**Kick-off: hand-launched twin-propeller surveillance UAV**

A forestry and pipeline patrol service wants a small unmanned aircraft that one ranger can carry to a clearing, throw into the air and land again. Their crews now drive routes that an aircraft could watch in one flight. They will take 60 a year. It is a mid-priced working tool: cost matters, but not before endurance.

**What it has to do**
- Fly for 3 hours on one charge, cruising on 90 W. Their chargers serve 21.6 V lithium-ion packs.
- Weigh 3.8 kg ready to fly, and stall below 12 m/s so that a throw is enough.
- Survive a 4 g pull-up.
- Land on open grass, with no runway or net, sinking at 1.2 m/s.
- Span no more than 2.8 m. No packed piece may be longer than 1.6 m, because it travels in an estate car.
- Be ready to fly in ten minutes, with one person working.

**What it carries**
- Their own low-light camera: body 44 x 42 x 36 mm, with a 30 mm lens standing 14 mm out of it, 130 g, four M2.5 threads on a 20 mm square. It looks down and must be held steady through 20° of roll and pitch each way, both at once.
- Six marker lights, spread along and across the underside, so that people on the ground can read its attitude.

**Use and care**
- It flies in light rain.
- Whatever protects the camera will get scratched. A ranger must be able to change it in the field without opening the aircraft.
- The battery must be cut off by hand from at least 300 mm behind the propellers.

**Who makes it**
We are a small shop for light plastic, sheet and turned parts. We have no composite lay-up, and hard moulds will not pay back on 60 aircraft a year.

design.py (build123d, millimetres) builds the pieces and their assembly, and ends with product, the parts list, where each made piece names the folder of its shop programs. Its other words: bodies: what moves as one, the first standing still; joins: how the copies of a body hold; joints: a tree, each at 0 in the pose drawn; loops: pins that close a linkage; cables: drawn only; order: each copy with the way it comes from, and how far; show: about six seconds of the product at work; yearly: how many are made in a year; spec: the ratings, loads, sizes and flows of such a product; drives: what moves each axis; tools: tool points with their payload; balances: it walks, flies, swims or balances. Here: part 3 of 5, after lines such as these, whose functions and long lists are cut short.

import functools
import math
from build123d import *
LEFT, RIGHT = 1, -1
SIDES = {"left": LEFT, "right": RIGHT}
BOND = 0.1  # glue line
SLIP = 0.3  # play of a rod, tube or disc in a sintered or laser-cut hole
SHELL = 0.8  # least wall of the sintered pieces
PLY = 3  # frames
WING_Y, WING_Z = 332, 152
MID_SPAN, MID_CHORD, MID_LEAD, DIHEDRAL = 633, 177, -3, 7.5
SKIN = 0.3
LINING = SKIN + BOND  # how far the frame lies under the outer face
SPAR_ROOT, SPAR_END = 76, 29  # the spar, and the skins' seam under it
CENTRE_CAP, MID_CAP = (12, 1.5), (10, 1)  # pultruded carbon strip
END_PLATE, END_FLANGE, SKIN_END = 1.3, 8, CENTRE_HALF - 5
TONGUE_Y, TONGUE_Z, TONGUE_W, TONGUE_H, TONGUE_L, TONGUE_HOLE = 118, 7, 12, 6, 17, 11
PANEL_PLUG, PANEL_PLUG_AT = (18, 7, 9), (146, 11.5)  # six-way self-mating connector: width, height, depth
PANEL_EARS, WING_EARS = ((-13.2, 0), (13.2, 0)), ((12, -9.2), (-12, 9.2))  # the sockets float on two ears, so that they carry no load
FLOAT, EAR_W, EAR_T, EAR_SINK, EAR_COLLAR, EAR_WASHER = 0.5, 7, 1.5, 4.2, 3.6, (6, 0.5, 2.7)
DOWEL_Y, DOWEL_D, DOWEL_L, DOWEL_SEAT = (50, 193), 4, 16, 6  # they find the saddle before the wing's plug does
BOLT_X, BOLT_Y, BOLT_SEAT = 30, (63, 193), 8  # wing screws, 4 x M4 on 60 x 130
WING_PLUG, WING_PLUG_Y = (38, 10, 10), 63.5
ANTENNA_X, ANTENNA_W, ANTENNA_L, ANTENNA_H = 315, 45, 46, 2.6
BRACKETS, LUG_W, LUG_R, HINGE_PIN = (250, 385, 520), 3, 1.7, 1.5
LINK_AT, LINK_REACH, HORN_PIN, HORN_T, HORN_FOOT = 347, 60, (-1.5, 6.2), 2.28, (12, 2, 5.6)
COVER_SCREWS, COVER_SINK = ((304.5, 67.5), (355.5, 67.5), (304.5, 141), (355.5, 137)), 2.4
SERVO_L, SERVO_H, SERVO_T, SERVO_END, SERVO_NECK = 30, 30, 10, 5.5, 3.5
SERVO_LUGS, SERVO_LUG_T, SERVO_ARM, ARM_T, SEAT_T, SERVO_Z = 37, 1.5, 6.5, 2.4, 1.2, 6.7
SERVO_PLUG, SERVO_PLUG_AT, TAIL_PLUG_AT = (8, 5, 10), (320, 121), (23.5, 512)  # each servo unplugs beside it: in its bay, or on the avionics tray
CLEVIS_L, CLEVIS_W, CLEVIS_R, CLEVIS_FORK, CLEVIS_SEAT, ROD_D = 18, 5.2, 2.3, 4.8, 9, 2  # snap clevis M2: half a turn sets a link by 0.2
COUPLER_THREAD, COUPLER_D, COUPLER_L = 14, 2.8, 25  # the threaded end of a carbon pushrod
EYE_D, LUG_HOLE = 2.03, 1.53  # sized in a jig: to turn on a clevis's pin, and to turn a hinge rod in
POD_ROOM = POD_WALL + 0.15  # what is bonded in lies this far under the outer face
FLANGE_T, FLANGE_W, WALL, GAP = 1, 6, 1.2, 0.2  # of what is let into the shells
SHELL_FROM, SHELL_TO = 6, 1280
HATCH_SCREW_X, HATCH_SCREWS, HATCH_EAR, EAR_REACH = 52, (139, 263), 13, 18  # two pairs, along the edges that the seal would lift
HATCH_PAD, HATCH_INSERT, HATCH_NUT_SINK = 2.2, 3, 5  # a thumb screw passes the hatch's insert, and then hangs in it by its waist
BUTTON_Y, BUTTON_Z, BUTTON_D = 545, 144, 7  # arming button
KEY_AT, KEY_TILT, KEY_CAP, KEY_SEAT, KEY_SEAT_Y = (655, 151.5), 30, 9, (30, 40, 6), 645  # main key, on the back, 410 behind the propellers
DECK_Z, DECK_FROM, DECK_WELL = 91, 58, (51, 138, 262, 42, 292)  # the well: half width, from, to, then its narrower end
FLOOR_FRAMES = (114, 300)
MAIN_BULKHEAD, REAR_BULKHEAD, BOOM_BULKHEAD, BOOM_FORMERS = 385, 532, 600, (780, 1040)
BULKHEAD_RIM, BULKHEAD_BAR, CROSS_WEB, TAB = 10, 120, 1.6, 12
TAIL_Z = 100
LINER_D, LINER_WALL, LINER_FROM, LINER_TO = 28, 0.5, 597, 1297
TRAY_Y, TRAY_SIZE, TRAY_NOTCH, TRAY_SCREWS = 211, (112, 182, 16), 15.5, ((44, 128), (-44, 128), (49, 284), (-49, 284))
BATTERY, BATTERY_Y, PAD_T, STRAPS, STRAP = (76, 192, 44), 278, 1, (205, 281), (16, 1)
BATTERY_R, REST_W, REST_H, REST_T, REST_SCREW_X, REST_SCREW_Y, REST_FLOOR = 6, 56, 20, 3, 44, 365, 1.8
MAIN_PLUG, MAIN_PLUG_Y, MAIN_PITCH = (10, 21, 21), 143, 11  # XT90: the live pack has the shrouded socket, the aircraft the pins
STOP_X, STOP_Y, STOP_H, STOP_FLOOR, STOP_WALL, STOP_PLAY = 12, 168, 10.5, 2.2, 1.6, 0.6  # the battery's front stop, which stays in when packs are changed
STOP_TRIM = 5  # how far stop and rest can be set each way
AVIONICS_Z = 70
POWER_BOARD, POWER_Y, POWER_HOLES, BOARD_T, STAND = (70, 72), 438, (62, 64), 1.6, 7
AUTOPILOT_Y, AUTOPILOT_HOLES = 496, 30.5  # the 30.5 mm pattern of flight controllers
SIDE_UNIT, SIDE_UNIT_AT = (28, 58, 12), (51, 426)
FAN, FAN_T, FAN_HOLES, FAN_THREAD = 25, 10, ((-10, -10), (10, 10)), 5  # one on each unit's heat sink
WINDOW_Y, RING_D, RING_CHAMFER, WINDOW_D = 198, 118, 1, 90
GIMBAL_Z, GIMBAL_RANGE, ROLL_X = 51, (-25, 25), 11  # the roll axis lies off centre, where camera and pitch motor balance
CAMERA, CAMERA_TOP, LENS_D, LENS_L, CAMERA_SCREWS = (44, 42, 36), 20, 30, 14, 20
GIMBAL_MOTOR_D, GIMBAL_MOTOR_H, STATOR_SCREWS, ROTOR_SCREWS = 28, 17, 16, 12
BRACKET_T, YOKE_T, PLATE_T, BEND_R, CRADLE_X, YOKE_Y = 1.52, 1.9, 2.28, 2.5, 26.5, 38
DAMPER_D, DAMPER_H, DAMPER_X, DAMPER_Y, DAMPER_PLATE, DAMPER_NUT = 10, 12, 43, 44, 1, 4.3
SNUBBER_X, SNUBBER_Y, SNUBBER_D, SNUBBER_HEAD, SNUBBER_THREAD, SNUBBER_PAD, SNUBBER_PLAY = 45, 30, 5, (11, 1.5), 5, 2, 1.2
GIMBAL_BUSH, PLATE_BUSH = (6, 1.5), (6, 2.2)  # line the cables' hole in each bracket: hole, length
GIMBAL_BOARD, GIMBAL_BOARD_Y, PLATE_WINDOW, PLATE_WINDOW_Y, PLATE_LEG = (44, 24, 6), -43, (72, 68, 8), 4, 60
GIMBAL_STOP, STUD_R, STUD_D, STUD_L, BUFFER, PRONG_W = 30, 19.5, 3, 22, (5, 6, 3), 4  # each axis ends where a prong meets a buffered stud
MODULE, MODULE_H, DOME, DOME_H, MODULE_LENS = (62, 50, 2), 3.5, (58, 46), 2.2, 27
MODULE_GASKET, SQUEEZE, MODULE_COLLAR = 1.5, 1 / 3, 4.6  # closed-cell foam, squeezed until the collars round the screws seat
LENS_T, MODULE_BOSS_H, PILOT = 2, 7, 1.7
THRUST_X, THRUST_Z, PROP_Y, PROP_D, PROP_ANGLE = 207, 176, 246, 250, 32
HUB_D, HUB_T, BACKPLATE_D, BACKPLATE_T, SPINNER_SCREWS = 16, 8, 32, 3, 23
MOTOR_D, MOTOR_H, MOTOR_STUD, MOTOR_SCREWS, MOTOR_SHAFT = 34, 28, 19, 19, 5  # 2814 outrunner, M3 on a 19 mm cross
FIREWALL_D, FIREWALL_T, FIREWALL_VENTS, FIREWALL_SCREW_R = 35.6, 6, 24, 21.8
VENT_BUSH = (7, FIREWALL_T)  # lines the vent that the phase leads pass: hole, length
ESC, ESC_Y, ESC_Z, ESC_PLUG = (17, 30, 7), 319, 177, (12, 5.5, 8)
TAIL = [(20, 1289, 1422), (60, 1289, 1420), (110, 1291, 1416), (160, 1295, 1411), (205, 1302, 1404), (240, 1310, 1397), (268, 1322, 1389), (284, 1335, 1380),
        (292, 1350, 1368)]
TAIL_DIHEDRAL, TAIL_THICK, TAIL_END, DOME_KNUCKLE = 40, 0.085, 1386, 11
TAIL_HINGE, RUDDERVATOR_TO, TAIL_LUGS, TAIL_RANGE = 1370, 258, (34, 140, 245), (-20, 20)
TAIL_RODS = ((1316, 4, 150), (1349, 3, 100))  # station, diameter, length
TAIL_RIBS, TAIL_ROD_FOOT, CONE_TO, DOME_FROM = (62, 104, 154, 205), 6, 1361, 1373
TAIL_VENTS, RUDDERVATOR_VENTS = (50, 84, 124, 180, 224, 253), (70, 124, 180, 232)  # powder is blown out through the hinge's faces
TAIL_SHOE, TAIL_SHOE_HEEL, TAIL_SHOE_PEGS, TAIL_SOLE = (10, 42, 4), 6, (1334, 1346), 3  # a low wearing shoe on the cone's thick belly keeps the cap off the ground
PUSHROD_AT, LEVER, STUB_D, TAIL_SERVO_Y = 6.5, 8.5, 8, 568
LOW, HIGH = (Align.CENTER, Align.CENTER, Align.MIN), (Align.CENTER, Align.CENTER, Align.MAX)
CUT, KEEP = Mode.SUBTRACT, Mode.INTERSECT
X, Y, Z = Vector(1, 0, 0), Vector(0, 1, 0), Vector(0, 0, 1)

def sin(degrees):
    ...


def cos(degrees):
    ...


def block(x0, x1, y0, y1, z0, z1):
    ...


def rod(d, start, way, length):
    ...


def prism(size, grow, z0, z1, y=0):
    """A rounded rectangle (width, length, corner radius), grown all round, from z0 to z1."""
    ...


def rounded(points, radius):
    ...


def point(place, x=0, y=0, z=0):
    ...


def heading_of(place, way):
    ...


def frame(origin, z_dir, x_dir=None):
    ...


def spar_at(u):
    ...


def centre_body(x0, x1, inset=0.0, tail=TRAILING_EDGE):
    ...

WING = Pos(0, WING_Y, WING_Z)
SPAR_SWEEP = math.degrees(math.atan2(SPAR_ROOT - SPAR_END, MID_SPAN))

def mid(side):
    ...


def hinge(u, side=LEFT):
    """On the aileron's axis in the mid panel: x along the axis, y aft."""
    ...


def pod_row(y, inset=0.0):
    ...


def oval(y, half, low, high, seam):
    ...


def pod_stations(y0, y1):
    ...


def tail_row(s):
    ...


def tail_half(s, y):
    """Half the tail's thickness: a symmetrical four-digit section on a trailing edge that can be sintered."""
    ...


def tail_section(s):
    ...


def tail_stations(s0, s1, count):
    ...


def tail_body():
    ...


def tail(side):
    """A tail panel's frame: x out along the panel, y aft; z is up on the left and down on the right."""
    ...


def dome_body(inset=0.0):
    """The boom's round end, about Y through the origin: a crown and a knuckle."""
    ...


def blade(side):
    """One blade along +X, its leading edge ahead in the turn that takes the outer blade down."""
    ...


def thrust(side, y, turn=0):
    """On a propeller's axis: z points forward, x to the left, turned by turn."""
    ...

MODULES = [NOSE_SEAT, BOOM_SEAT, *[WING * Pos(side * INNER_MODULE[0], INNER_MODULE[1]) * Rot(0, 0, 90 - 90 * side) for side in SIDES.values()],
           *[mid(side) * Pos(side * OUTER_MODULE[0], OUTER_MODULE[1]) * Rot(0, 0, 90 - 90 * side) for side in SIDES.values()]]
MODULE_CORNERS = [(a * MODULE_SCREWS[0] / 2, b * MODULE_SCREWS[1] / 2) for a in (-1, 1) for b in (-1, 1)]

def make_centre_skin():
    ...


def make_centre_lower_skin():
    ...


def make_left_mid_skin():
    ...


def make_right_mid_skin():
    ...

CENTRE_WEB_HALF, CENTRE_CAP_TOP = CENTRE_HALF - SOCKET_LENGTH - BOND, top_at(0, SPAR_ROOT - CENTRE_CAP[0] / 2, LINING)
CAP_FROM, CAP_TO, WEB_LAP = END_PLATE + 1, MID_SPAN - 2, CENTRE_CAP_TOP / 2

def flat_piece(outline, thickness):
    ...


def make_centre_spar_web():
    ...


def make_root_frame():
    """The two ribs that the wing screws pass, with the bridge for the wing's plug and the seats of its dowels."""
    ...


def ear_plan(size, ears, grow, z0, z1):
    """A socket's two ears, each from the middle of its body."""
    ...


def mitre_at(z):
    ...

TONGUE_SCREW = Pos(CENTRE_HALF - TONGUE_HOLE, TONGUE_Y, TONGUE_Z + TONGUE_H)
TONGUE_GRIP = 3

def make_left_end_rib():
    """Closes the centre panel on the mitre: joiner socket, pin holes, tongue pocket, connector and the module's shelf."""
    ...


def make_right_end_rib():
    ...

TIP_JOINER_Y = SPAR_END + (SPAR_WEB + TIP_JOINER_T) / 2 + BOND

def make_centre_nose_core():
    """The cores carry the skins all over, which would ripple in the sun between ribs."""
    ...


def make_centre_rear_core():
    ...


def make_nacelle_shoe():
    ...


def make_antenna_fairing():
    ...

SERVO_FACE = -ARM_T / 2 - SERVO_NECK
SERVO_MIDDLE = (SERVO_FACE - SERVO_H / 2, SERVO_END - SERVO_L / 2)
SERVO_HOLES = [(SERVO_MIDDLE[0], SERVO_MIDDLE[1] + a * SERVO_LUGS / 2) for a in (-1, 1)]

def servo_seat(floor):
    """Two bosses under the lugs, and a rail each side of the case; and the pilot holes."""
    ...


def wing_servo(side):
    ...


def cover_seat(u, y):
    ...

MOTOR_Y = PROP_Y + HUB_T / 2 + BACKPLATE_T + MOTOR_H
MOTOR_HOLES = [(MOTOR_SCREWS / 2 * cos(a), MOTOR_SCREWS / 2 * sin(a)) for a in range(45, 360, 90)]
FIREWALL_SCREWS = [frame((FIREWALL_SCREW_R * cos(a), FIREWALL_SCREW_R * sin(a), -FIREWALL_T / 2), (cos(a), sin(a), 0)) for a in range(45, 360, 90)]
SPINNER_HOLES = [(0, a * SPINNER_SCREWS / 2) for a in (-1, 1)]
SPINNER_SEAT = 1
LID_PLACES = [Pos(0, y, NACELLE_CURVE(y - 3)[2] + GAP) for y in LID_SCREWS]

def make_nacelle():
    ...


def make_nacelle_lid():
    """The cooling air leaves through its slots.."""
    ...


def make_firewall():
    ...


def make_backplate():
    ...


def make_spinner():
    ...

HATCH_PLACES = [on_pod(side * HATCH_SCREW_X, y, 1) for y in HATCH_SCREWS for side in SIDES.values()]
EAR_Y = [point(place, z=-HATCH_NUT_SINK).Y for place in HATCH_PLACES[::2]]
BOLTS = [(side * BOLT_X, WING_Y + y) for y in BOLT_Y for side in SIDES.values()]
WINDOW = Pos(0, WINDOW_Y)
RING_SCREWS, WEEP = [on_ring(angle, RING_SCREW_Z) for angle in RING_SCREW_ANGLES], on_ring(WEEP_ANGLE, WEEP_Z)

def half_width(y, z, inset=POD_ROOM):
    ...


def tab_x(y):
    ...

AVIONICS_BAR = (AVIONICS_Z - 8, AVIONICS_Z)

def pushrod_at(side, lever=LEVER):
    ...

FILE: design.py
def make_deck():
    half, start, step, narrow, end = DECK_WELL
    last = MAIN_BULKHEAD - BOND
    edge = [(half_width(y, DECK_Z + PLY), y) for y in pod_stations(DECK_FROM, last)]
    with BuildSketch() as outline:
        with BuildLine():
            Spline(edge)
            Polyline(edge[-1], (0, last), (0, DECK_FROM), edge[0])
        make_face()
        with Locations((tab_x(MAIN_BULKHEAD), MAIN_BULKHEAD)):
            Rectangle(TAB, 2 * PLY)
        for y in FLOOR_FRAMES:
            with Locations((tab_x(y), y + PLY / 2)):
                Rectangle(TAB + 2 * BOND, PLY + 2 * BOND, mode=CUT)
        with Locations(*TRAY_SCREWS[::2], (REST_SCREW_X, REST_SCREW_Y)):
            Circle(4.1 / 2, mode=CUT)  # for tee nuts
        add(rounded([(half + 10, start + 8), (half + 27, start + 8), (half + 35, step - 26), (half + 10, step - 26)], 6), mode=CUT)
        add(rounded([(6, FLOOR_FRAMES[1] + 12), (half + 30, FLOOR_FRAMES[1] + 12), (half + 25, REST_SCREW_Y - 9), (6, REST_SCREW_Y - 9)], 10), mode=CUT)
        add(rounded([(25, DECK_FROM + 14), (45, DECK_FROM + 14), (58, FLOOR_FRAMES[0] - 7), (25, FLOOR_FRAMES[0] - 7)], 5), mode=CUT)
        mirror(about=Plane.YZ)
        add(rounded([(-half, start), (half, start), (half, step), (narrow, step + 10), (narrow, end), (-narrow, end), (-narrow, step + 10), (-half, step)], 4), mode=CUT)
    return flat_piece(outline.sketch, PLY)


TRAY_Z = DECK_Z + PLY
BATTERY_Z = TRAY_Z + PLY + PAD_T
DAMPERS = [(a * DAMPER_X, WINDOW_Y + b * DAMPER_Y) for a in (-1, 1) for b in (-1, 1)]
SNUBBERS = [(a * SNUBBER_X, WINDOW_Y + b * SNUBBER_Y) for a in (-1, 1) for b in (-1, 1)]
TRAY_WINDOW = prism((44, 36, 10), 0, -5, 5, sum(STRAPS) / 2)
BATTERY_FRONT, TRAY_TOP = BATTERY_Y - BATTERY[1] / 2, TRAY_Z + PLY


STOP_SCREWS = [(side * STOP_X, STOP_Y) for side in SIDES.values()]


def make_battery_tray():
    with BuildPart() as tray:
        add(prism(TRAY_SIZE, 0, -PLY / 2, PLY / 2, TRAY_Y))
        with Locations(*TRAY_SCREWS, *DAMPERS):
            Hole(3.4 / 2)
        with Locations(*SNUBBERS):
            Hole(SNUBBER_D / 2 + SNUBBER_PLAY)
        with Locations(*[(side * (BATTERY[0] + STRAP[1]) / 2, y) for side in SIDES.values() for y in STRAPS]):
            Box(STRAP[1] + 1.5, STRAP[0] + 2, PLY, mode=CUT)
        with Locations(*STOP_SCREWS):
            Hole(4.1 / 2)  # for tee nuts
        add(TRAY_WINDOW, mode=CUT)
        with BuildSketch(), Locations(*[(side * TRAY_SIZE[0] / 2, y) for side in SIDES.values() for y in EAR_Y]):  # to pass the coaming's ears
            SlotOverall(2 * TRAY_NOTCH, HATCH_EAR + 2)
        extrude(amount=PLY, both=True, mode=CUT)
    return tray.part


REST_SCREWS = [(side * REST_SCREW_X, REST_SCREW_Y) for side in SIDES.values()]


def make_battery_rest():
    """Carries the pack's tail and stops it in the throw. It is set once for the balance, and stays set when packs are changed."""
    fore, back = REST_SCREW_Y - STOP_TRIM - 5, BATTERY_FRONT + BATTERY[1] + BOND
    with BuildPart() as rest:
        add([block(-REST_W / 2, REST_W / 2, fore, back, 0, PLY + PAD_T), block(-REST_W / 2, REST_W / 2, back, back + REST_T, 0, REST_H)])
        add(block(-REST_SCREW_X - 5, REST_SCREW_X + 5, fore, back, 0, REST_FLOOR))  # its screws stand beside the pack
        with BuildSketch(), Locations(*REST_SCREWS):
            SlotCenterToCenter(2 * STOP_TRIM, 3.4, rotation=90)
        extrude(amount=REST_FLOOR, mode=CUT)
    return rest.part


def make_battery_pad():
    fore, aft = BATTERY_FRONT + BATTERY_R, TRAY_Y + TRAY_SIZE[1] / 2 - 6
    with BuildPart() as pad:
        add(prism((BATTERY[0] - 2 * BATTERY_R, aft - fore, 6), 0, 0, PAD_T, (fore + aft) / 2))
        add(TRAY_WINDOW, mode=CUT)
    return pad.part


def make_battery_stop():
    """Keeps the pack from sliding forward on landing; its screws stand in round holes, one pair for each setting.
    It holds only the aircraft's half of the connector: the pack's socket lies free, to be pulled by hand."""
    length, half, face = MAIN_PLUG[2], MAIN_PLUG[1] / 2 + BOND, BATTERY_FRONT - STOP_PLAY
    fore = MAIN_PLUG_Y + half + 1
    with BuildPart() as stop:
        add([block(-length, length, fore, face, 0, STOP_FLOOR), block(-length, length, face - 2 * STOP_WALL, face, 0, STOP_H)])
        add([block(x - STOP_WALL / 2, x + STOP_WALL / 2, fore, face, 0, STOP_H) for x in (-STOP_X / 2, STOP_X / 2)])  # ribs, which the pack slides over
        add(block(2, length, MAIN_PLUG_Y - half - STOP_WALL, MAIN_PLUG_Y + half + STOP_WALL, 0, MAIN_PLUG[0] + STOP_WALL))
        add(block(0, length, MAIN_PLUG_Y - half, MAIN_PLUG_Y + half, 0, MAIN_PLUG[0] + BOND), mode=CUT)
        with BuildSketch(), Locations(*STOP_SCREWS), GridLocations(0, STOP_TRIM, 1, 3):
            Circle(3.4 / 2)
        extrude(amount=STOP_FLOOR, mode=CUT)
    return stop.part


POWER_POSTS = [(a * POWER_HOLES[0] / 2, POWER_Y + b * POWER_HOLES[1] / 2) for a in (-1, 1) for b in (-1, 1)]
AUTOPILOT_POSTS = [(a * AUTOPILOT_HOLES / 2, AUTOPILOT_Y + b * AUTOPILOT_HOLES / 2) for a in (-1, 1) for b in (-1, 1)]


def make_avionics_tray():
    fore, aft = MAIN_BULKHEAD + PLY + BOND, REAR_BULKHEAD - BOND
    wide, narrow = SIDE_UNIT_AT[0] + SIDE_UNIT[0] / 2 + 1, half_width(aft, AVIONICS_BAR[0]) - 3
    with BuildPart() as tray:
        with BuildSketch(Plane.XY.offset(AVIONICS_BAR[0])):
            Polygon((0, fore), (wide, fore), (wide - 2, POWER_Y + 10), (narrow, aft), (0, aft), align=None)
            mirror(about=Plane.YZ)
        extrude(amount=AVIONICS_Z - AVIONICS_BAR[0])
        offset(amount=-WALL, openings=tray.faces().sort_by(Axis.Z)[0], kind=Kind.INTERSECTION)
        add([prism((52, 68, 6), 0, 0, AVIONICS_Z, POWER_Y), prism((22, 22, 6), 0, 0, AVIONICS_Z, AUTOPILOT_Y)], mode=CUT)
        add([rod(20, (side * 35, AUTOPILOT_Y, 0), Z, AVIONICS_Z) for side in SIDES.values()], mode=CUT)
        add([rod(6.5, (x, y, AVIONICS_Z), Z, STAND) for x, y in POWER_POSTS + AUTOPILOT_POSTS])
        add([rod(4, (x, y, AVIONICS_Z + STAND), -Z, 6) for x, y in POWER_POSTS + AUTOPILOT_POSTS], mode=CUT)  # for M3 inserts
    return tray.part


def make_power_board():
    with BuildPart() as board:
        with BuildSketch():
            RectangleRounded(*POWER_BOARD, 2)
            with GridLocations(*POWER_HOLES, 2, 2):
                Circle(3.2 / 2, mode=CUT)
        extrude(amount=BOARD_T)
    return board.part


def tail_servo(side):
    """Its shaft lies parallel to the ruddervator's hinge, and its arm ends on the pushrod's line."""
    return tail(side) * Pos(PUSHROD_AT, TAIL_SERVO_Y, -side * (LEVER - SERVO_ARM))

def make_tail_servo_tray():
    fore, aft = REAR_BULKHEAD + PLY + BOND, BOOM_BULKHEAD - BOND
    floor, outer = -SERVO_T / 2 - 0.3 - SEAT_T, PUSHROD_AT - SERVO_FACE + SERVO_H + 2
    seat, holes = servo_seat(floor)
    servo, low = tail_servo(LEFT), floor - LEVER + SERVO_ARM
    with BuildPart() as tray:
        add(tail(LEFT) * block(PUSHROD_AT + 3.5, outer, fore, aft - 5, low, low + SEAT_T))
        add(tail(LEFT) * block(LINER_D / 2, outer, fore, aft, low, low + SEAT_T))
        add([servo * solid.mirror(Plane.YZ) for solid in seat])
        add([servo * solid.mirror(Plane.YZ) for solid in holes], mode=CUT)
        for y in (fore, aft - CROSS_WEB):
            add(tail(LEFT) * block(0, outer, y, y + CROSS_WEB, low, 3))
        mirror(about=Plane.YZ)
        for y in (fore, aft - CROSS_WEB):
            add(rod(LINER_D + 9, (0, y, TAIL_Z), Y, CROSS_WEB))
            add(rod(LINER_D + 2 * GAP, (0, y, TAIL_Z), Y, CROSS_WEB), mode=CUT)
    return tray.part


# ---------------------------------------------------------------- V-tail

CONE_R = pod_row(CONE_TO)[0]
CONE_BELLY, CAP_SPIGOT, SHOE_PEG = TAIL_Z - CONE_R, 8, 3
CAP_SCREW = Pos(0, CONE_TO - 4.5, TAIL_Z + CONE_R + 0.4)


def cone_body(inset=0.0):
    r = CONE_R - inset
    return Solid.make_loft([oval(SHELL_TO + BOND, *pod_row(SHELL_TO, inset), -90), oval(CONE_TO - BOND, r, TAIL_Z - r, TAIL_Z + r, -90)], ruled=True)


def make_tail_cone():
    def spigot(inset, start):
        return Solid.extrude(Face(oval(start, *pod_row(SHELL_TO, inset), -90)), (0, -12, 0))

    root = TAIL[0][0] - BOND
    stub = Solid.extrude(Pos(-BOND) * Face(tail_section(TAIL[0][0])), (-8, 0, 0)) & block(0, root, SHELL_TO, CONE_TO - BOND, -10, 10)
    last, rear_rod = CONE_TO - CAP_SPIGOT - 0.5, TAIL_RODS[1][0]
    backing = [block(-7, 7, CONE_TO - TAIL_SHOE[1], last, 70, CONE_BELLY + TAIL_SOLE), block(-1, 1, rear_rod - 6, rear_rod + 2, 70, TAIL_Z)]  # the shoe's load goes up to the rods' sockets
    with BuildPart() as cone:
        add([cone_body(), *[tail(side) * stub for side in SIDES.values()], CAP_SCREW * rod(5.5, (0, 0, 0), -Z, 1)])
        add(cone_body(SHELL + BOND).cut(block(-30, 30, SHELL_TO, SHELL_TO + 1.5, 70, 130), *backing), mode=CUT)
        with BuildSketch(Plane.XY.offset(CONE_BELLY - 1)):  # the shoe's pegs: a slot clocks it, and a round hole places it
            with Locations((0, TAIL_SHOE_PEGS[0])):
                SlotCenterToCenter(1, SHOE_PEG + SLIP, rotation=90)
            with Locations((0, TAIL_SHOE_PEGS[1])):
                Circle((SHOE_PEG + SLIP) / 2)
        extrude(amount=TAIL_SOLE, mode=CUT)
        add(spigot(POD_ROOM, SHELL_TO + BOND) - spigot(POD_ROOM + 1, SHELL_TO))
        add(rod(LINER_D + 2 * BOND + 2, (0, SHELL_TO, TAIL_Z), Y, LINER_TO - SHELL_TO))
        add(rod(LINER_D + SLIP, (0, SHELL_TO - 13, TAIL_Z), Y, LINER_TO - SHELL_TO + 14), mode=CUT)
        add([tail(side) * rod(d + 2 * WALL, (0, y, 0), X, root) for side in SIDES.values() for y, d, _ in TAIL_RODS])
        add([tail(side) * rod(d + SLIP, (TAIL_ROD_FOOT - BOND, y, 0), X, root) for side in SIDES.values() for y, d, _ in TAIL_RODS], mode=CUT)
        add(CAP_SCREW * rod(2.5, (0, 0, 0), -Z, 3), mode=CUT)
    return cone.part


def make_tail_shoe():
    """Bonded on, and pared off and renewed when it is worn.."""
    (width, length, height), end = TAIL_SHOE, CONE_TO - 1
    with BuildPart() as shoe:
        with BuildSketch(Plane.YZ) as side:
            Polygon((end - length, CONE_BELLY + 2), (end - length, CONE_BELLY - SHELL), (end - 3 * TAIL_SHOE_HEEL, CONE_BELLY - height), (end - 1, CONE_BELLY - height),
                    (end, CONE_BELLY + 2), align=None)
            fillet(side.vertices().group_by(Axis.Y)[0], TAIL_SHOE_HEEL / 2)
        extrude(amount=width / 2, both=True)
        add(cone_body(-BOND), mode=CUT)
        add([rod(SHOE_PEG, (0, y, CONE_BELLY - 1), Z, TAIL_SOLE - SLIP) for y in TAIL_SHOE_PEGS])
    return shoe.part


def make_tail_cap():
    inner, slot = CONE_R - SHELL - BOND - GAP, STUB_D / 2 + 2 * GAP
    with BuildPart() as cap:
        add([Pos(0, 0, TAIL_Z) * dome_body(), rod(2 * inner, (0, CONE_TO, TAIL_Z), -Y, CAP_SPIGOT)])
        add(Pos(0, 0, TAIL_Z) * dome_body(SHELL + BOND) & block(-20, 20, CONE_TO + 1, TAIL_END, CONE_BELLY + TAIL_SOLE, 120), mode=CUT)
        add(rod(2 * (inner - SHELL), (0, CONE_TO + 2, TAIL_Z), -Y, CAP_SPIGOT + 2), mode=CUT)
        add(CAP_SCREW * rod(5.5, (0, 0, inner - CONE_R - 0.7), -Z, 5))
        add(CAP_SCREW * rod(PILOT, (0, 0, 0), -Z, 10), mode=CUT)
        for side in SIDES.values():  # slots for the ruddervators' stubs
            add([tail(side) * rod(2 * slot, (8, TAIL_HINGE, 0), X, 12), tail(side) * block(8, 20, CONE_TO - CAP_SPIGOT, TAIL_HINGE, -slot, slot)], mode=CUT)
    return cap.part


def tail_sides(s, fore, aft, inset):
    """Upper and lower face of the tail's section between two stations."""
    ys = [fore + (aft - fore) * (k / 6) ** 1.5 for k in range(7)]
    return [Edge.make_spline([(s, y, way * (tail_half(s, y) - inset)) for y in ys], parameters=list(range(7))) for way in (1, -1)]


def make_stabiliser():
    """Serves both sides. Inside, cove and lugs."""
    def hollow(s):
        upper, lower = tail_sides(s, tail_row(s)[0] + 3.5, TAIL_HINGE - 6.5, SHELL + BOND / 2)
        return Wire([upper, lower, *[Edge.make_line(upper @ t, lower @ t) for t in (0, 1)]])

    root, end = TAIL[0][0], RUDDERVATOR_TO + 0.9
    ribs = [block(s - WALL, s + WALL * (k < 3), SHELL_TO, TAIL_HINGE, -10, 10) for k, s in enumerate(TAIL_RIBS)]
    cove = [Wire.make_circle(tail_half(s, TAIL_HINGE) + 0.5, Plane((s, TAIL_HINGE, 0), x_dir=Y, z_dir=X)) for s in tail_stations(root - 1, end, 8)]
    with BuildPart() as panel:
        add(tail_body())
        add([block(0, end, TAIL_HINGE - 3, TAIL[0][2] + 5, -10, 10), Solid.make_loft(cove)], mode=CUT)
        add(Solid.make_loft([hollow(s) for s in tail_stations(root + 2, TAIL[-2][0] - 6, 12)]).cut(*ribs), mode=CUT)
        for s in TAIL_LUGS:
            add([rod(2 * LUG_R, (s - LUG_W / 2, TAIL_HINGE, 0), X, LUG_W), block(s - LUG_W / 2, s + LUG_W / 2, TAIL_HINGE - 6, TAIL_HINGE, -LUG_R, LUG_R)])
        add([rod(HINGE_PIN + SLIP if k else LUG_HOLE, (s - LUG_W, TAIL_HINGE, 0), X, 2 * LUG_W) for k, s in enumerate(TAIL_LUGS)], mode=CUT)  # close at the lever
        add([rod(d + SLIP, (0, y, 0), X, TAIL_ROD_FOOT + length + 1) for y, d, length in TAIL_RODS], mode=CUT)
        with BuildSketch(Plane.YZ):  # a way for the powder through the root and all ribs, and out of each chamber
            with Locations(((TAIL_RODS[0][0] + TAIL_RODS[1][0]) / 2 + 1, 0)):
                SlotOverall(20, 4.5)
        extrude(amount=TAIL_RIBS[-1] + 2, mode=CUT)
        add([block(s - 4, s + 4, TAIL_HINGE - 8, TAIL_HINGE, -1, 1) for s in TAIL_VENTS], mode=CUT)
    return panel.part


@functools.cache
def make_left_ruddervator():
    """Round-nosed, with a stub and a lever that end inside the tail cap.."""
    def section(s, inset):
        _, trail = tail_row(s)
        upper, lower = tail_sides(s, TAIL_HINGE, trail - 12 * inset, inset)
        nose = Edge.make_three_point_arc(upper @ 0, (s, TAIL_HINGE - (upper @ 0).Z, 0), lower @ 0)
        return Wire([upper, nose, lower, Edge.make_line(upper @ 1, lower @ 1)])

    root, foot, wide = TAIL[0][0] + 0.5, PUSHROD_AT - ARM_T / 2, STUB_D / 2 - GAP
    solids = [block(s - 4.5, s + 4.5, SHELL_TO, TAIL_HINGE + 3.5, -10, 10) for s in (root + 2, *TAIL_LUGS)]
    with BuildPart() as surface:
        add(Solid.make_loft([section(s, 0) for s in tail_stations(root, RUDDERVATOR_TO, 10)]))
        add(Solid.make_loft([section(s, SHELL + BOND / 2) for s in tail_stations(root + WALL, TAIL_LUGS[-1] - 6, 10)]).cut(*solids), mode=CUT)
        add(rod(STUB_D, (foot, TAIL_HINGE, 0), X, root - foot + 1))
        with BuildSketch(Plane.YZ.offset(foot)):
            Polygon(*[(TAIL_HINGE + a * half, z) for a, half, z in ((-1, CLEVIS_R, -LEVER), (1, CLEVIS_R, -LEVER), (1, wide, 0), (-1, wide, 0))], align=None)
            with Locations((TAIL_HINGE, -LEVER)):
                Circle(CLEVIS_R)
                Circle(EYE_D / 2, mode=CUT)
        extrude(amount=ARM_T)
        for s, play in zip(TAIL_LUGS, (SLIP, 2 * SLIP, 2 * SLIP)):  # the first lug holds it endwise
            add(block(s - LUG_W / 2 - play, s + LUG_W / 2 + play, SHELL_TO, TAIL_HINGE + LUG_R + 0.5, -10, 10), mode=CUT)
        add(rod(HINGE_PIN + SLIP, (0, TAIL_HINGE, 0), X, RUDDERVATOR_TO - 2), mode=CUT)
        add([rod(4, (root - 1, TAIL_HINGE + aft, 0), X, 4) for aft in (9, 15)], mode=CUT)  # powder holes
        add([block(s - 5, s + 5, TAIL_HINGE - 8, TAIL_HINGE, -1, 1) for s in RUDDERVATOR_VENTS], mode=CUT)
    return surface.part


def make_right_ruddervator():
    return mirror(make_left_ruddervator(), Plane.XY)


# ---------------------------------------------------------------- camera gimbal
# A bracket's origin lies on its outer corner: its base runs along -y, its leg rises along z.

GIMBAL = Pos(0, WINDOW_Y, GIMBAL_Z)
CRADLE_TOP, YOKE_X = CAMERA_TOP + BRACKET_T, CRADLE_X + GIMBAL_MOTOR_H + YOKE_T
PLATE_TOP, PLATE_Y = TRAY_Z - DAMPER_H - GIMBAL_Z, YOKE_Y + GIMBAL_MOTOR_H + PLATE_T
SHAFT_BORE = 5


def bracket(width, thickness, base, leg):
    """Bent once, with a round end about the motor's axis on the leg."""
    with BuildPart() as angle:
        with BuildSketch(Plane.YZ) as side:
            Polygon((0, 0), (0, leg), (-thickness, leg), (-thickness, thickness), (-base, thickness), (-base, 0), align=None)
            fillet(side.vertices().sort_by_distance((-thickness, thickness))[0], BEND_R)
            fillet(side.vertices().sort_by_distance((0, 0))[0], BEND_R + thickness)
        extrude(amount=width / 2, both=True)
        add(rod(width, (0, 0, leg), -Y, thickness))
    return angle.part


def motor_holes(place, circle):
    return [place * rod(d, (x, y, -3), Z, 6) for x, y, d in [(0, 0, GIMBAL_BUSH[0]), *[(circle / 2 * cos(a), circle / 2 * sin(a), 2.8) for a in range(45, 360, 90)]]]


def prongs(thickness, leg):
    """On a leg's round end, toward +x: each meets the stud's buffer at the stop's angle."""
    return [Pos(0, 0, leg) * Rot(0, -a * GIMBAL_STOP, 0) * block(7, STUD_R + 3, -thickness, 0, a * BUFFER[0] / 2, a * (BUFFER[0] / 2 + PRONG_W)) for a in (-1, 1)]


def make_gimbal_cradle():
    with BuildPart() as cradle:
        add([bracket(CAMERA_SCREWS + 8, BRACKET_T, CRADLE_X + CAMERA_SCREWS / 2 + 5, CRADLE_TOP), *prongs(BRACKET_T, CRADLE_TOP)])
        add(motor_holes(frame((0, 0, CRADLE_TOP), Y, X), ROTOR_SCREWS), mode=CUT)
        with Locations((0, -CRADLE_X, BRACKET_T)), GridLocations(CAMERA_SCREWS, CAMERA_SCREWS, 2, 2):
            Hole(2.8 / 2, BRACKET_T)
    return cradle.part


def make_gimbal_yoke():
    width = STATOR_SCREWS + 7
    with BuildPart() as yoke:
        add([bracket(width, YOKE_T, YOKE_Y, YOKE_X - ROLL_X), rod(width, (0, -YOKE_Y, 0), Z, YOKE_T), *prongs(YOKE_T, YOKE_X - ROLL_X)])
        add(rod(STUD_D, (0, STUD_R - YOKE_Y, 0), Z, YOKE_T), mode=CUT)
        add(motor_holes(frame((0, 0, YOKE_X - ROLL_X), Y, X), ROTOR_SCREWS) + motor_holes(Pos(0, -YOKE_Y), STATOR_SCREWS), mode=CUT)
    return yoke.part


def make_gimbal_plate():
    """Its leg widens toward the bend, where the camera's overhang loads it most."""
    with BuildSketch(Plane.XZ) as leg:
        with Locations((0, PLATE_TOP)):
            Circle(GIMBAL_MOTOR_D / 2)
        Rectangle(PLATE_LEG, BEND_R + 2 * PLATE_T, align=(Align.CENTER, Align.MIN))
        make_hull()
    with BuildPart() as plate:
        add(Pos(-ROLL_X) * (bracket(PLATE_LEG, PLATE_T, 10, 2 * PLATE_TOP) & Solid.extrude(leg.sketch.face(), -10 * Y)))
        add(prism((2 * DAMPER_X, 2 * DAMPER_Y, 0.5), DAMPER_D / 2 + 1, 0, PLATE_T, -PLATE_Y))
        add(prism((*GIMBAL_BOARD[:2], 2), 0, 0, PLATE_T, GIMBAL_BOARD_Y - PLATE_Y))
        add([prism(PLATE_WINDOW, 0, 0, PLATE_T, PLATE_WINDOW_Y - PLATE_Y), rod(STUD_D, (-ROLL_X, 0, PLATE_TOP - STUD_R), -Y, PLATE_T)], mode=CUT)
        add(motor_holes(frame((-ROLL_X, 0, PLATE_TOP), Y, X), STATOR_SCREWS), mode=CUT)
        add([rod(3.4, (x, y - WINDOW_Y - PLATE_Y, 0), Z, PLATE_T) for x, y in DAMPERS + SNUBBERS], mode=CUT)
    return plate.part


SNUBBER_L = DAMPER_H + PLY + SNUBBER_PLAY + SNUBBER_PAD


def make_snubber_post():
    """Its tapped end stands on the plate."""
    with BuildPart() as post:
        Cylinder(SNUBBER_D / 2, SNUBBER_L, align=HIGH)
        chamfer(post.faces().sort_by(Axis.Z)[-1].edges(), 0.3)
        add(rod(SNUBBER_HEAD[0], (0, 0, -SNUBBER_L), -Z, SNUBBER_HEAD[1]))
        Hole(3 / 2, SNUBBER_THREAD)  # tapped M3
    return post.part


# ---------------------------------------------------------------- bought parts

HEADS = {"ISO4762": {2: (3.8, 2), 3: (5.5, 3), 4: (7, 4)}, "ISO7380": {2.5: (4.7, 1.4), 3: (5.7, 1.65)}, "ISO10642": {2.5: (5.6, 1.55)}, "TAPPING": {2.2: (4.2, 1.83)}}


def make_screw(standard, d, length):
    across, high = HEADS[standard][d]
    top = 0 if standard == "ISO10642" else high
    with BuildPart() as screw:
        if standard == "ISO10642":
            Cone(d / 2, across / 2, high, align=HIGH)
        else:
            Cylinder(across / 2, high, align=LOW)
            fillet(screw.edges().sort_by(Axis.Z)[-1], high * (0.1 if standard == "ISO4762" else 0.6))
        Cylinder(d / 2, length, align=HIGH)
        chamfer(screw.edges().sort_by(Axis.Z)[0], d / 10)
        with BuildSketch(Plane.XY.offset(top)):
            RegularPolygon(0.36 * d, 6, major_radius=False)
        extrude(amount=-0.55 * high, mode=CUT)
    return screw.part


def make_thumb_screw(length, thread):
    """Captive, with a waist above its thread."""
    with BuildPart() as screw:
        Cylinder(12 / 2, 2.5, align=LOW)
        with PolarLocations(12 / 2, 24):
            Box(0.6, 0.6, 5, rotation=(0, 0, 45), mode=CUT)
        add([rod(2.3, (0, 0, 0), -Z, length), rod(3, (0, 0, -length), Z, thread)])
    return screw.part


def make_round(d, length, bore=0.0, align=LOW):
    """Rod, tube, pin, washer or insert."""
    with BuildPart() as piece:
        Cylinder(d / 2, length, align=align)
        if bore:
            Hole(bore / 2)
    return piece.part


def make_bush(hole, length):
    with BuildPart() as bush:
        Cylinder((hole - BOND) / 2, length, align=HIGH)
        Cylinder(hole / 2 + 0.5, 0.6, align=LOW)
        Hole(hole / 2 - 0.5)
    return bush.part


def make_pin(d, length):
    with BuildPart() as pin:
        Cylinder(d / 2, length, align=LOW)
        chamfer(pin.edges().filter_by(GeomType.CIRCLE), d / 10)
    return pin.part


def make_nut(d, flats, height):
    with BuildPart() as nut:
        with BuildSketch():
            RegularPolygon(flats / 2, 6, major_radius=False)
            Circle(d / 2, mode=CUT)
        extrude(amount=height)
    return nut.part


def make_tee_nut():
    """Bonded, and its prongs aren't drawn"""
    with BuildPart() as nut:
        Cylinder(10 / 2, 0.8, align=HIGH)
        Cylinder(4 / 2, PLY - GAP, align=LOW)
        Hole(3 / 2)
    return nut.part


def make_strip(length, section):
    """A spar cap, along x from its origin."""
    with BuildPart() as strip:
        Box(length, *section, align=(Align.MIN, Align.CENTER, Align.MIN))
    return strip.part


def make_clevis():
    """Its pin stands on one cheek and snaps into the other."""
    with BuildPart() as clevis:
        add([rod(2 * CLEVIS_R, (-CLEVIS_W / 2, 0, 0), X, CLEVIS_W), block(-CLEVIS_W / 2, CLEVIS_W / 2, 0, CLEVIS_SEAT - 2, -CLEVIS_R, CLEVIS_R)])
        add(rod(2 * CLEVIS_R - 0.4, (0, 0, 0), Y, CLEVIS_L))
        add([block(-ARM_T / 2 - GAP, ARM_T / 2 + GAP, -CLEVIS_R, CLEVIS_FORK, -CLEVIS_R, CLEVIS_R), rod(ROD_D, (0, CLEVIS_FORK, 0), Y, CLEVIS_L)], mode=CUT)
        add(rod(ROD_D, (-CLEVIS_W / 2, 0, 0), X, CLEVIS_W))
    return clevis.part


def make_coupler():
    with BuildPart() as coupler:
        add([rod(ROD_D, (0, 0, 0), Z, COUPLER_THREAD), rod(COUPLER_D, (0, 0, COUPLER_THREAD), Z, COUPLER_L - COUPLER_THREAD)])
        add(rod(ROD_D + BOND, (0, 0, COUPLER_THREAD + 1), Z, COUPLER_L), mode=CUT)
    return coupler.part


def make_fan():
    """It blows toward -z."""
    with BuildPart() as fan:
        add(prism((FAN, FAN, 2), 0, 0, FAN_T))
        Hole(FAN / 2 - WALL)
        with GridLocations(2 * FAN_HOLES[1][0], 2 * FAN_HOLES[1][1], 2, 2):
            Hole(2.8 / 2)
        Cylinder(7, FAN_T - 0.5, align=LOW)
        with Locations((0, 0, 1)), PolarLocations(9.2, 3):
            Box(5, 2, 2)
        with Locations((0, 0, 6)), PolarLocations(8.6, 7):
            Box(4, 7, 0.7, rotation=(50, 0, 0))
    return fan.part


def make_unit(size, fins=0):
    """An electronic unit in its case or sleeve; if it has cooling fins, they are tapped for a fan."""
    with BuildPart() as unit:
        add(prism((*size[:2], 2), 0, 0, size[2]))
        chamfer(unit.faces().sort_by(Axis.Z)[-1].edges(), 0.8)
        if fins:
            with Locations((0, 0, size[2])), GridLocations((size[0] - 4) / fins, 0, fins, 1):
                Box(2, size[1] - 10, 6, mode=CUT)
            add([rod(5, (x, y, size[2]), -Z, FAN_THREAD) for x, y in FAN_HOLES])
            add([rod(2.5, (x, y, size[2]), -Z, FAN_THREAD) for x, y in FAN_HOLES], mode=CUT)
    return unit.part


ESC_MATE = frame((0, ESC[1] / 2, ESC[2] / 2), Y, X)


def make_motor_controller():
    with BuildPart() as unit:
        add(make_unit(ESC))
        add(ESC_MATE * prism((ESC_PLUG[0] - 3, ESC_PLUG[1] - 3, 0.6), 0, -ESC_PLUG[2] / 2 - GAP, 0), mode=CUT)  # its socket
    return unit.part


def make_flight_controller():
    with BuildPart() as unit:
        add([prism((36, 36, 2.5), 0, 0, BOARD_T), prism((23, 34, 1), 0, 0, 7), prism((34, 23, 1), 0, 0, 6)])
        with GridLocations(AUTOPILOT_HOLES, AUTOPILOT_HOLES, 2, 2):
            Hole(3.2 / 2)
    return unit.part


def make_plug(size, gap):
    """The half of a connector with the pins, above its mating plane."""
    with BuildPart() as plug:
        add([prism((*size[:2], 0.6), 0, gap, gap + size[2]), prism((size[0] - 3, size[1] - 3, 0.6), 0, -gap - size[2] / 2, gap)])
        chamfer(plug.faces().sort_by(Axis.Z)[0].edges(), FLOAT)
    return plug.part


def make_main_key():
    """A plug whose two poles are bridged inside its grip."""
    with BuildPart() as key:
        add([make_plug(MAIN_PLUG, 0), prism((*MAIN_PLUG[:2], 2), 1, MAIN_PLUG[2] - 1, MAIN_PLUG[2] + KEY_CAP)])
        fillet(key.faces().sort_by(Axis.Z)[-1].edges(), 2)
    return key.part


def make_socket(size, gap, play=BOND / 2, ears=()):
    with BuildPart() as socket:
        add([prism((*size[:2], 0.6), 0, -gap - size[2], -gap), *ear_plan(size, ears, 0, -EAR_SINK - EAR_T, -EAR_SINK)])
        for x, y in ears:
            add(rod(EAR_COLLAR + 2 * FLOAT, (x, y, -EAR_SINK), -Z, EAR_T), mode=CUT)
        add(prism((size[0] - 3, size[1] - 3, 0.6), play, -gap - size[2] / 2 - GAP, 0), mode=CUT)
    return socket.part


def make_arming_button():
    with BuildPart() as button:
        add([rod(BUTTON_D, (0, 0, 0), -Z, 14), rod(BUTTON_D + 2.5, (0, 0, 0), Z, 1.2), rod(BUTTON_D - 2, (0, 0, 0), Z, 2.5)])
    return button.part


def make_antenna():
    with BuildPart() as antenna:
        add(centre_body(-17, 17, -0.35) & block(-17, 17, 11, 27, 10, 40))
        add(centre_body(-18, 18, -BOND / 2), mode=CUT)
    return antenna.part


def make_battery():
    with BuildPart() as pack:
        Box(*BATTERY, align=LOW)
        fillet(pack.edges(), BATTERY_R)
    return pack.part


def make_strap():
    """Passes through two slots of the tray, and is tacked to its underside.."""
    with BuildPart() as strap:
        with BuildSketch(Plane.XZ):
            for grow, mode in ((STRAP[1], Mode.ADD), (0, CUT)):
                half, low, high = BATTERY[0] / 2 + grow, TRAY_Z - BATTERY_Z - grow, BATTERY[2] + grow
                loop = Face(Wire.make_polygon([(-half, low), (half, low), (half, high), (-half, high)]))
                add(loop.fillet_2d(BATTERY_R + grow, loop.vertices().group_by(Axis.Y)[-1]), mode=mode)
        extrude(amount=STRAP[0] / 2, both=True)
    return strap.part


def make_servo_case():
    with BuildPart() as case:
        with Locations(SERVO_MIDDLE):
            Box(SERVO_H, SERVO_L, SERVO_T)
        fillet(case.edges().filter_by(Axis.X), 1.5)
        with BuildSketch(Plane.XY.offset(-SERVO_LUG_T / 2)):
            with Locations(SERVO_MIDDLE):
                SlotCenterToCenter(SERVO_LUGS, 6, rotation=90)
            with Locations(*SERVO_HOLES):
                Circle(2.4 / 2, mode=CUT)
        extrude(amount=SERVO_LUG_T)
        add(rod(7.5, (SERVO_FACE, 0, 0), X, 1))
        add(rod(5.1, (SERVO_FACE + 1, 0, 0), -X, 7), mode=CUT)
    return case.part


def make_servo_output():
    with BuildPart() as output:
        with BuildSketch(Plane.YZ):
            Circle(2.8)
            with Locations((0, SERVO_ARM / 2)):
                SlotCenterToCenter(SERVO_ARM, 2 * CLEVIS_R - 0.2, rotation=90)
            with Locations((0, SERVO_ARM)):
                Circle(EYE_D / 2, mode=CUT)
        extrude(amount=ARM_T / 2, both=True)
        add(rod(5, (0, 0, 0), -X, 5.95 - SERVO_FACE))
    return output.part


MOTOR_BASE, STATOR_D, STATOR_H = 4, 28, 14


def make_motor_base():
    with BuildPart() as base:
        with BuildSketch():
            Circle(MOTOR_D / 2 - 2)
            with PolarLocations(MOTOR_D / 2 - 2, 4):
                Circle(5, mode=CUT)
            with Locations(*MOTOR_HOLES):
                Circle(3 / 2, mode=CUT)
        extrude(amount=MOTOR_BASE)
        Cylinder(5.6, MOTOR_H - 3, align=LOW)  # bearing tube
        Hole((MOTOR_SHAFT + 0.1) / 2)
    return base.part


def make_motor_windings():
    with BuildPart() as stator:
        with Locations((0, 0, (MOTOR_BASE + MOTOR_H - 2.6) / 2)):
            Cylinder(STATOR_D / 2, STATOR_H)
            Cylinder(STATOR_D / 2 - 1, MOTOR_H - MOTOR_BASE - 4)
            Cylinder(5.6, MOTOR_H, mode=CUT)
            with PolarLocations(0.42 * STATOR_D, 12):
                Box(0.3 * STATOR_D, 1.1, MOTOR_H, mode=CUT)
    return stator.part


def make_motor_bell():
    with BuildPart() as bell:
        add(rod(MOTOR_D, (0, 0, MOTOR_BASE + 0.5), Z, MOTOR_H - MOTOR_BASE - 1.5))
        add(rod(STATOR_D + 0.5, (0, 0, 0), Z, MOTOR_H - 2.5), mode=CUT)
        with Locations((0, 0, MOTOR_H)), PolarLocations(10.7, 6):
            Cylinder(3, 6, mode=CUT)
        add([rod(14, (0, 0, MOTOR_H), -Z, 2.95), rod(MOTOR_SHAFT, (0, 0, 0.5), Z, MOTOR_H + MOTOR_STUD - 0.5)])
        with BuildSketch(Plane.XY.offset(MOTOR_H + MOTOR_STUD)):  # a 2.5 key holds the shaft while its nut is run on
            RegularPolygon(2.5 / 2, 6, major_radius=False)
        extrude(amount=-3, mode=CUT)
    return bell.part


def make_propeller(side):
    with BuildPart() as propeller:
        Cylinder(HUB_D / 2, HUB_T)
        with PolarLocations(0, 2):
            add(blade(side))
        Hole((MOTOR_SHAFT + 0.1) / 2)
    return propeller.part


def tapped(d, pitch, holes, z0, z1):
    return [{"male": False, "d": d, "pitch": pitch, "from": [x, y, z0], "to": [x, y, z1]} for x, y in holes]


STATOR_HOLES, ROTOR_HOLES = ([(circle / 2 * cos(a), circle / 2 * sin(a)) for a in range(45, 360, 90)] for circle in (STATOR_SCREWS, ROTOR_SCREWS))
CAMERA_HOLES = [(a * CAMERA_SCREWS / 2, b * CAMERA_SCREWS / 2) for a in (-1, 1) for b in (-1, 1)]
GIMBAL_THREAD = 4.2


def make_gimbal_stator():
    with BuildPart() as stator:
        Cylinder(GIMBAL_MOTOR_D / 2, GIMBAL_THREAD + 0.3, align=LOW)  # base, with the encoder
        Cylinder(GIMBAL_MOTOR_D / 2 - 3, GIMBAL_MOTOR_H - GIMBAL_THREAD - 0.6, align=LOW)
        Hole((SHAFT_BORE + 2.1) / 2)
        add([rod(2.5, (x, y, 0), Z, GIMBAL_THREAD) for x, y in STATOR_HOLES], mode=CUT)
    return stator.part


def make_gimbal_rotor():
    with BuildPart() as rotor:
        add(rod(GIMBAL_MOTOR_D, (0, 0, GIMBAL_MOTOR_H), -Z, GIMBAL_MOTOR_H - GIMBAL_THREAD - 0.8))
        add(rod(GIMBAL_MOTOR_D - 5.5, (0, 0, 0), Z, GIMBAL_MOTOR_H - GIMBAL_THREAD - 0.5), mode=CUT)
        add(rod(SHAFT_BORE + 2, (0, 0, 0.5), Z, GIMBAL_MOTOR_H - 1))
        Hole(SHAFT_BORE / 2)
        add([rod(2.5, (x, y, GIMBAL_MOTOR_H), -Z, GIMBAL_THREAD) for x, y in ROTOR_HOLES], mode=CUT)
    return rotor.part


def make_camera():
    with BuildPart() as camera:
        add(prism((*CAMERA[:2], 4), 0, CAMERA_TOP - CAMERA[2], CAMERA_TOP))
        add(rod(LENS_D, (0, 0, CAMERA_TOP - CAMERA[2]), -Z, LENS_L))
        add(rod(LENS_D - 5, (0, 0, CAMERA_TOP - CAMERA[2] - LENS_L), Z, 2), mode=CUT)
        add([rod(2.5, (x, y, CAMERA_TOP), -Z, GIMBAL_THREAD) for x, y in CAMERA_HOLES], mode=CUT)
    return camera.part


def make_damper_plate():
    with BuildPart() as plate:
        Cylinder(DAMPER_D / 2 - 0.2, DAMPER_PLATE, align=LOW)
        Cylinder(2.4, DAMPER_NUT + 0.6, align=LOW)
        Cylinder(3 / 2, DAMPER_NUT, align=LOW, mode=CUT)
    return plate.part


def make_damper_rubber():
    with BuildPart() as rubber:
        add(rod(DAMPER_D, (0, 0, DAMPER_PLATE), Z, DAMPER_H - 2 * DAMPER_PLATE))
        add([rod(4.84, (0, 0, z), way, DAMPER_NUT + 0.62) for z, way in ((0, Z), (DAMPER_H, -Z))], mode=CUT)
    return rubber.part


# ---------------------------------------------------------------- where the copies lie; of a pair, the first is the left one

BOTH = tuple(SIDES.values())
FLIP = Rot(180, 0, 0)


def standing(origin, along):
    """A flat piece on edge: its x along the way given, its y up."""
    return frame(origin, Vector(along).cross(Z), along)


def station(y):
    return standing((0, y + PLY / 2, 0), X)


def swept(side, y, sweep):
    return mid(side) * standing((0, y, 0), (side * cos(sweep), -sin(sweep), 0))


def lower_cap_at(side):
    return mid(side) * frame((side * CAP_FROM, spar_at(CAP_FROM), LINING), Z, (side * cos(SPAR_SWEEP), -sin(SPAR_SWEEP), 0))


def servo_case(place, way):
    """way: 1 if the case lies toward the place's -x."""
    return place * frame((0, 0, 0), way * Z, way * X)


WING_SERVOS = [mid(side) * wing_servo(side) for side in BOTH]
TAIL_SERVOS = [tail_servo(side) for side in BOTH]
SERVO_CASES = [servo_case(place, side) for place, side in zip(WING_SERVOS, BOTH)] + [servo_case(place, -1) for place in TAIL_SERVOS]
SERVO_ARMS = [place * frame((0, 0, 0), Z, side * X) for place, side in zip(WING_SERVOS, BOTH)] + \
             [place * frame((0, 0, 0), -side * Z, -X) for place, side in zip(TAIL_SERVOS, BOTH)]
SERVO_PLUGS = [mid(side) * frame((side * SERVO_PLUG_AT[0], SERVO_PLUG_AT[1], LINING + SEAT_T + SERVO_PLUG[1] / 2), side * X, Y) for side in BOTH] + \
              [frame((side * TAIL_PLUG_AT[0], TAIL_PLUG_AT[1], AVIONICS_Z + SERVO_PLUG[1] / 2), Y, X) for side in BOTH]
HORNS = [mid(side) * hinge(LINK_AT, side) for side in BOTH]
# Each link: the pin on the servo's arm, the pin on the surface, and the pins' axis, pointing the way that they are drawn out
LINKS = [(point(arm, z=SERVO_ARM), point(horn, 0, *HORN_PIN), heading_of(horn, side * X)) for arm, horn, side in zip(SERVO_ARMS, HORNS, BOTH)] + \
        [(point(arm, z=SERVO_ARM), pushrod_at(side) + TAIL_HINGE * Y, heading_of(tail(side), -X)) for arm, side in zip(SERVO_ARMS[2:], BOTH)]
CLEVISES = [frame(a, axis.cross(b - a), axis) for fore, aft, axis in LINKS for a, b in ((fore, aft), (aft, fore))]
LINK_ENDS = [place * frame((0, CLEVIS_SEAT, 0), Y) for place in CLEVISES]  # of the threads that the clevises are screwed onto
AILERON_ROD_L, PUSHROD_L = LINK_REACH - 2 * CLEVIS_SEAT, TAIL_HINGE - TAIL_SERVO_Y - 2 * (CLEVIS_SEAT + COUPLER_THREAD + 1)
TIP_JOINERS = [swept(side, SPAR_ROOT + TIP_JOINER_Y - SPAR_END, SPAR_SWEEP) * Pos(MID_SPAN / cos(SPAR_SWEEP)) for side in BOTH]
CONTROLLERS = [Pos(side * THRUST_X, ESC_Y, ESC_Z) for side in BOTH]
MOTORS = [thrust(side, MOTOR_Y) for side in BOTH]
PROPELLERS = [thrust(side, PROP_Y, side * PROP_ANGLE) for side in BOTH]
PANEL_PLUGS = [WING * frame((side * mitre_at(PANEL_PLUG_AT[1]), *PANEL_PLUG_AT), side * X, Y) for side in BOTH]
TONGUES = [WING * Pos(side * TONGUE_SCREW.position.X, TONGUE_Y, TONGUE_Z + TONGUE_H) for side in BOTH]
WING_PLUG_PLACE, MAIN_PLUG_PLACE = WING * Pos(0, WING_PLUG_Y), frame((0, MAIN_PLUG_Y, TRAY_TOP + MAIN_PLUG[0] / 2), X, Z)
PITCH_MOTOR, ROLL_MOTOR = GIMBAL * frame((YOKE_X - YOKE_T, 0, 0), -X, Y), GIMBAL * frame((ROLL_X, PLATE_Y - PLATE_T, 0), -Y, X)
STUDS = [ROLL_MOTOR * Pos(0, STUD_R, -PLATE_T), PITCH_MOTOR * Pos(STUD_R, 0, -YOKE_T)]
BOARD_POSTS = [Pos(x, y, AVIONICS_Z + STAND) for x, y in POWER_POSTS + AUTOPILOT_POSTS]
FANS = [Pos(side * SIDE_UNIT_AT[0], SIDE_UNIT_AT[1], AVIONICS_Z + SIDE_UNIT[2]) for side in BOTH]

EAR_WASHERS = [place * Pos(x, y, BOND - EAR_SINK) for place, ears in zip([*PANEL_PLUGS, WING_PLUG_PLACE], (PANEL_EARS, PANEL_EARS, WING_EARS)) for x, y in ears]
SCREWS = {
    "Module screw": [place * Pos(x, y, -MODULE_GASKET * (1 - SQUEEZE) - MODULE_H / 2) * FLIP for place in MODULES for x, y in MODULE_CORNERS],
    "Servo screw": [case * Pos(x, y) * (Pos() if heading_of(case, Z).Z > 0 else FLIP) * Pos(0, 0, SERVO_LUG_T / 2) for case in SERVO_CASES for x, y in SERVO_HOLES],
    "Cover screw": [mid(side) * Pos(side * u, y, cover_seat(u, y)) for side in BOTH for u, y in COVER_SCREWS],
    "Cap screw": [CAP_SCREW],
    "Lid screw": [Pos(side * THRUST_X) * place for side in BOTH for place in LID_PLACES],
    "Socket screw": [place * Pos(0, 0, EAR_WASHER[1]) for place in EAR_WASHERS],
    "Fan screw, thread lock": [place * Pos(x, y, FAN_T) for place in FANS for x, y in FAN_HOLES],
    "Rest screw, nylon patch": [Pos(x, y, TRAY_Z + REST_FLOOR) for x, y in REST_SCREWS],
    "Tongue screw": [place * Pos(0, 0, TONGUE_GRIP) for place in TONGUES],
    "Wing screw": [Pos(x, y, WING_Z + BOLT_SEAT) for x, y in BOLTS],
    "Motor screw, thread lock": [motor * Pos(x, y, -FIREWALL_T) * FLIP for motor in MOTORS for x, y in MOTOR_HOLES],
    "Firewall screw, thread lock": [motor * place for motor in MOTORS for place in FIREWALL_SCREWS],
    "Spinner screw, thread lock": [place * Pos(x, y, SPINNER_SEAT) for place in PROPELLERS for x, y in SPINNER_HOLES],
    "Window screw, nylon patch": [WINDOW * place for place in RING_SCREWS],
    "Board screw, thread lock": [place * Pos(0, 0, BOARD_T) for place in BOARD_POSTS],
    "Tray screw, thread lock": [Pos(x, y, TRAY_Z + PLY) for x, y in TRAY_SCREWS],
    "Thumb screw": [place * Pos(0, 0, HATCH_PAD) for place in HATCH_PLACES],
    "Stop screw, nylon patch": [Pos(x, y, TRAY_TOP + STOP_FLOOR) for x, y in STOP_SCREWS],
    "Upper damper screw, thread lock": [Pos(x, y, TRAY_Z + PLY) for x, y in DAMPERS],
    "Snubber screw, thread lock": [Pos(x, y, TRAY_Z - DAMPER_H - PLATE_T) * FLIP for x, y in SNUBBERS],
    "Lower damper screw, thread lock": [Pos(x, y, TRAY_Z - DAMPER_H - PLATE_T) * FLIP for x, y in DAMPERS],
    "Gimbal screw, thread lock": [*[PITCH_MOTOR * Pos(x, y, GIMBAL_MOTOR_H + BRACKET_T) for x, y in ROTOR_HOLES],
                                  *[PITCH_MOTOR * Pos(x, y, -YOKE_T) * FLIP for x, y in STATOR_HOLES],
                                  *[ROLL_MOTOR * Pos(x, y, GIMBAL_MOTOR_H + YOKE_T) for x, y in ROTOR_HOLES], *[ROLL_MOTOR * Pos(x, y, -PLATE_T) * FLIP for x, y in STATOR_HOLES],
                                  *[GIMBAL * Pos(x, y, CRADLE_TOP) for x, y in CAMERA_HOLES]],
    "Gimbal bush": [PITCH_MOTOR * Pos(0, 0, GIMBAL_MOTOR_H + BRACKET_T), PITCH_MOTOR * Pos(0, 0, -YOKE_T) * FLIP,
                    ROLL_MOTOR * Pos(0, 0, GIMBAL_MOTOR_H + YOKE_T)],
    "Plate bush": [ROLL_MOTOR * Pos(0, 0, -PLATE_T) * FLIP],
    "Vent bush": [motor * Pos(0, FIREWALL_VENTS / 2, -FIREWALL_T) * FLIP for motor in MOTORS],
}
THUMB_SCREW = (12, 4)  # length, thread
MID_CAP_L, AILERON_WIRE_L, TAIL_WIRE_L, PITOT_L = 630, 325, 248, 30


def copies(piece, places):
    return [place * piece for place in places]


if __name__ == "__main__":
    small_screw, insert, m3_button = make_screw("TAPPING", 2.2, 6.5), make_round(4, 5, 3, HIGH), make_screw("ISO7380", 3, 6)
    assembly = Compound(children=[
        WING * make_centre_skin(),  # Centre skin-1
        WING * Pos(0, 0, SKIN / 2) * make_centre_lower_skin(),  # Centre lower skin-1
        *copies(make_strip(2 * SKIN_END, CENTRE_CAP), [WING * Pos(-SKIN_END, SPAR_ROOT, z) for z in (LINING, CENTRE_CAP_TOP - CENTRE_CAP[1])]),  # Centre spar cap
        WING * standing((0, SPAR_ROOT, 0), X) * make_centre_spar_web(),  # Centre spar web-1
        WING * make_centre_nose_core(),  # Centre nose core-1
        WING * make_centre_rear_core(),  # Centre rear core-1
        WING * make_root_frame(),  # Root frame-1
        *copies(make_pin(DOWEL_D, DOWEL_L), [WING * Pos(0, y, DOWEL_SEAT - DOWEL_L) for y in DOWEL_Y]),  # Wing dowel
        WING * make_left_end_rib(),  # Left end rib-1
        WING * make_right_end_rib(),  # Right end rib-1
        WING_PLUG_PLACE * make_plug(WING_PLUG, GAP),  # Wing plug-1
        *copies(make_socket(PANEL_PLUG, 1, ears=PANEL_EARS), PANEL_PLUGS),  # Panel socket
        *copies(make_round(*EAR_WASHER), EAR_WASHERS),  # Socket washer
        *copies(make_antenna(), [WING * Pos(side * ANTENNA_X) for side in BOTH]),  # Antenna
        *copies(make_antenna_fairing(), [WING * Pos(side * ANTENNA_X) for side in BOTH]),  # Antenna fairing
        *copies(make_nacelle_shoe(), [WING * Pos(side * THRUST_X) for side in BOTH]),  # Nacelle shoe
        *copies(make_nacelle(), [Pos(side * THRUST_X) for side in BOTH]),  # Nacelle
        *copies(make_nacelle_lid(), [Pos(side * THRUST_X) for side in BOTH]),  # Nacelle lid
        *copies(make_motor_controller(), CONTROLLERS),  # Motor controller
        *copies(make_plug(ESC_PLUG, 0), [place * ESC_MATE for place in CONTROLLERS]),  # Controller plug
        *copies(make_firewall(), MOTORS),  # Firewall
        *copies(make_bush(*VENT_BUSH), SCREWS["Vent bush"]),  # Vent bush
        *copies(make_motor_base(), MOTORS),  # Motor base
        *copies(make_motor_windings(), MOTORS),  # Motor windings
        *copies(make_motor_bell(), MOTORS),  # Motor bell
        *copies(make_backplate(), [place * Pos(0, 0, -HUB_T / 2) for place in PROPELLERS]),  # Backplate
        PROPELLERS[0] * make_propeller(LEFT),  # Left propeller-1
        PROPELLERS[1] * make_propeller(RIGHT),  # Right propeller-1
        *copies(make_round(10, 1, 5.3), [place * Pos(0, 0, HUB_T / 2) for place in PROPELLERS]),  # Propeller washer
        *copies(make_nut(MOTOR_SHAFT, 8, 6.2), [place * Pos(0, 0, HUB_T / 2 + 1) for place in PROPELLERS]),  # Propeller nut
        *copies(make_spinner(), PROPELLERS),  # Spinner
        mid(LEFT) * make_left_mid_skin(),  # Left mid skin-1
        mid(RIGHT) * make_right_mid_skin(),  # Right mid skin-1
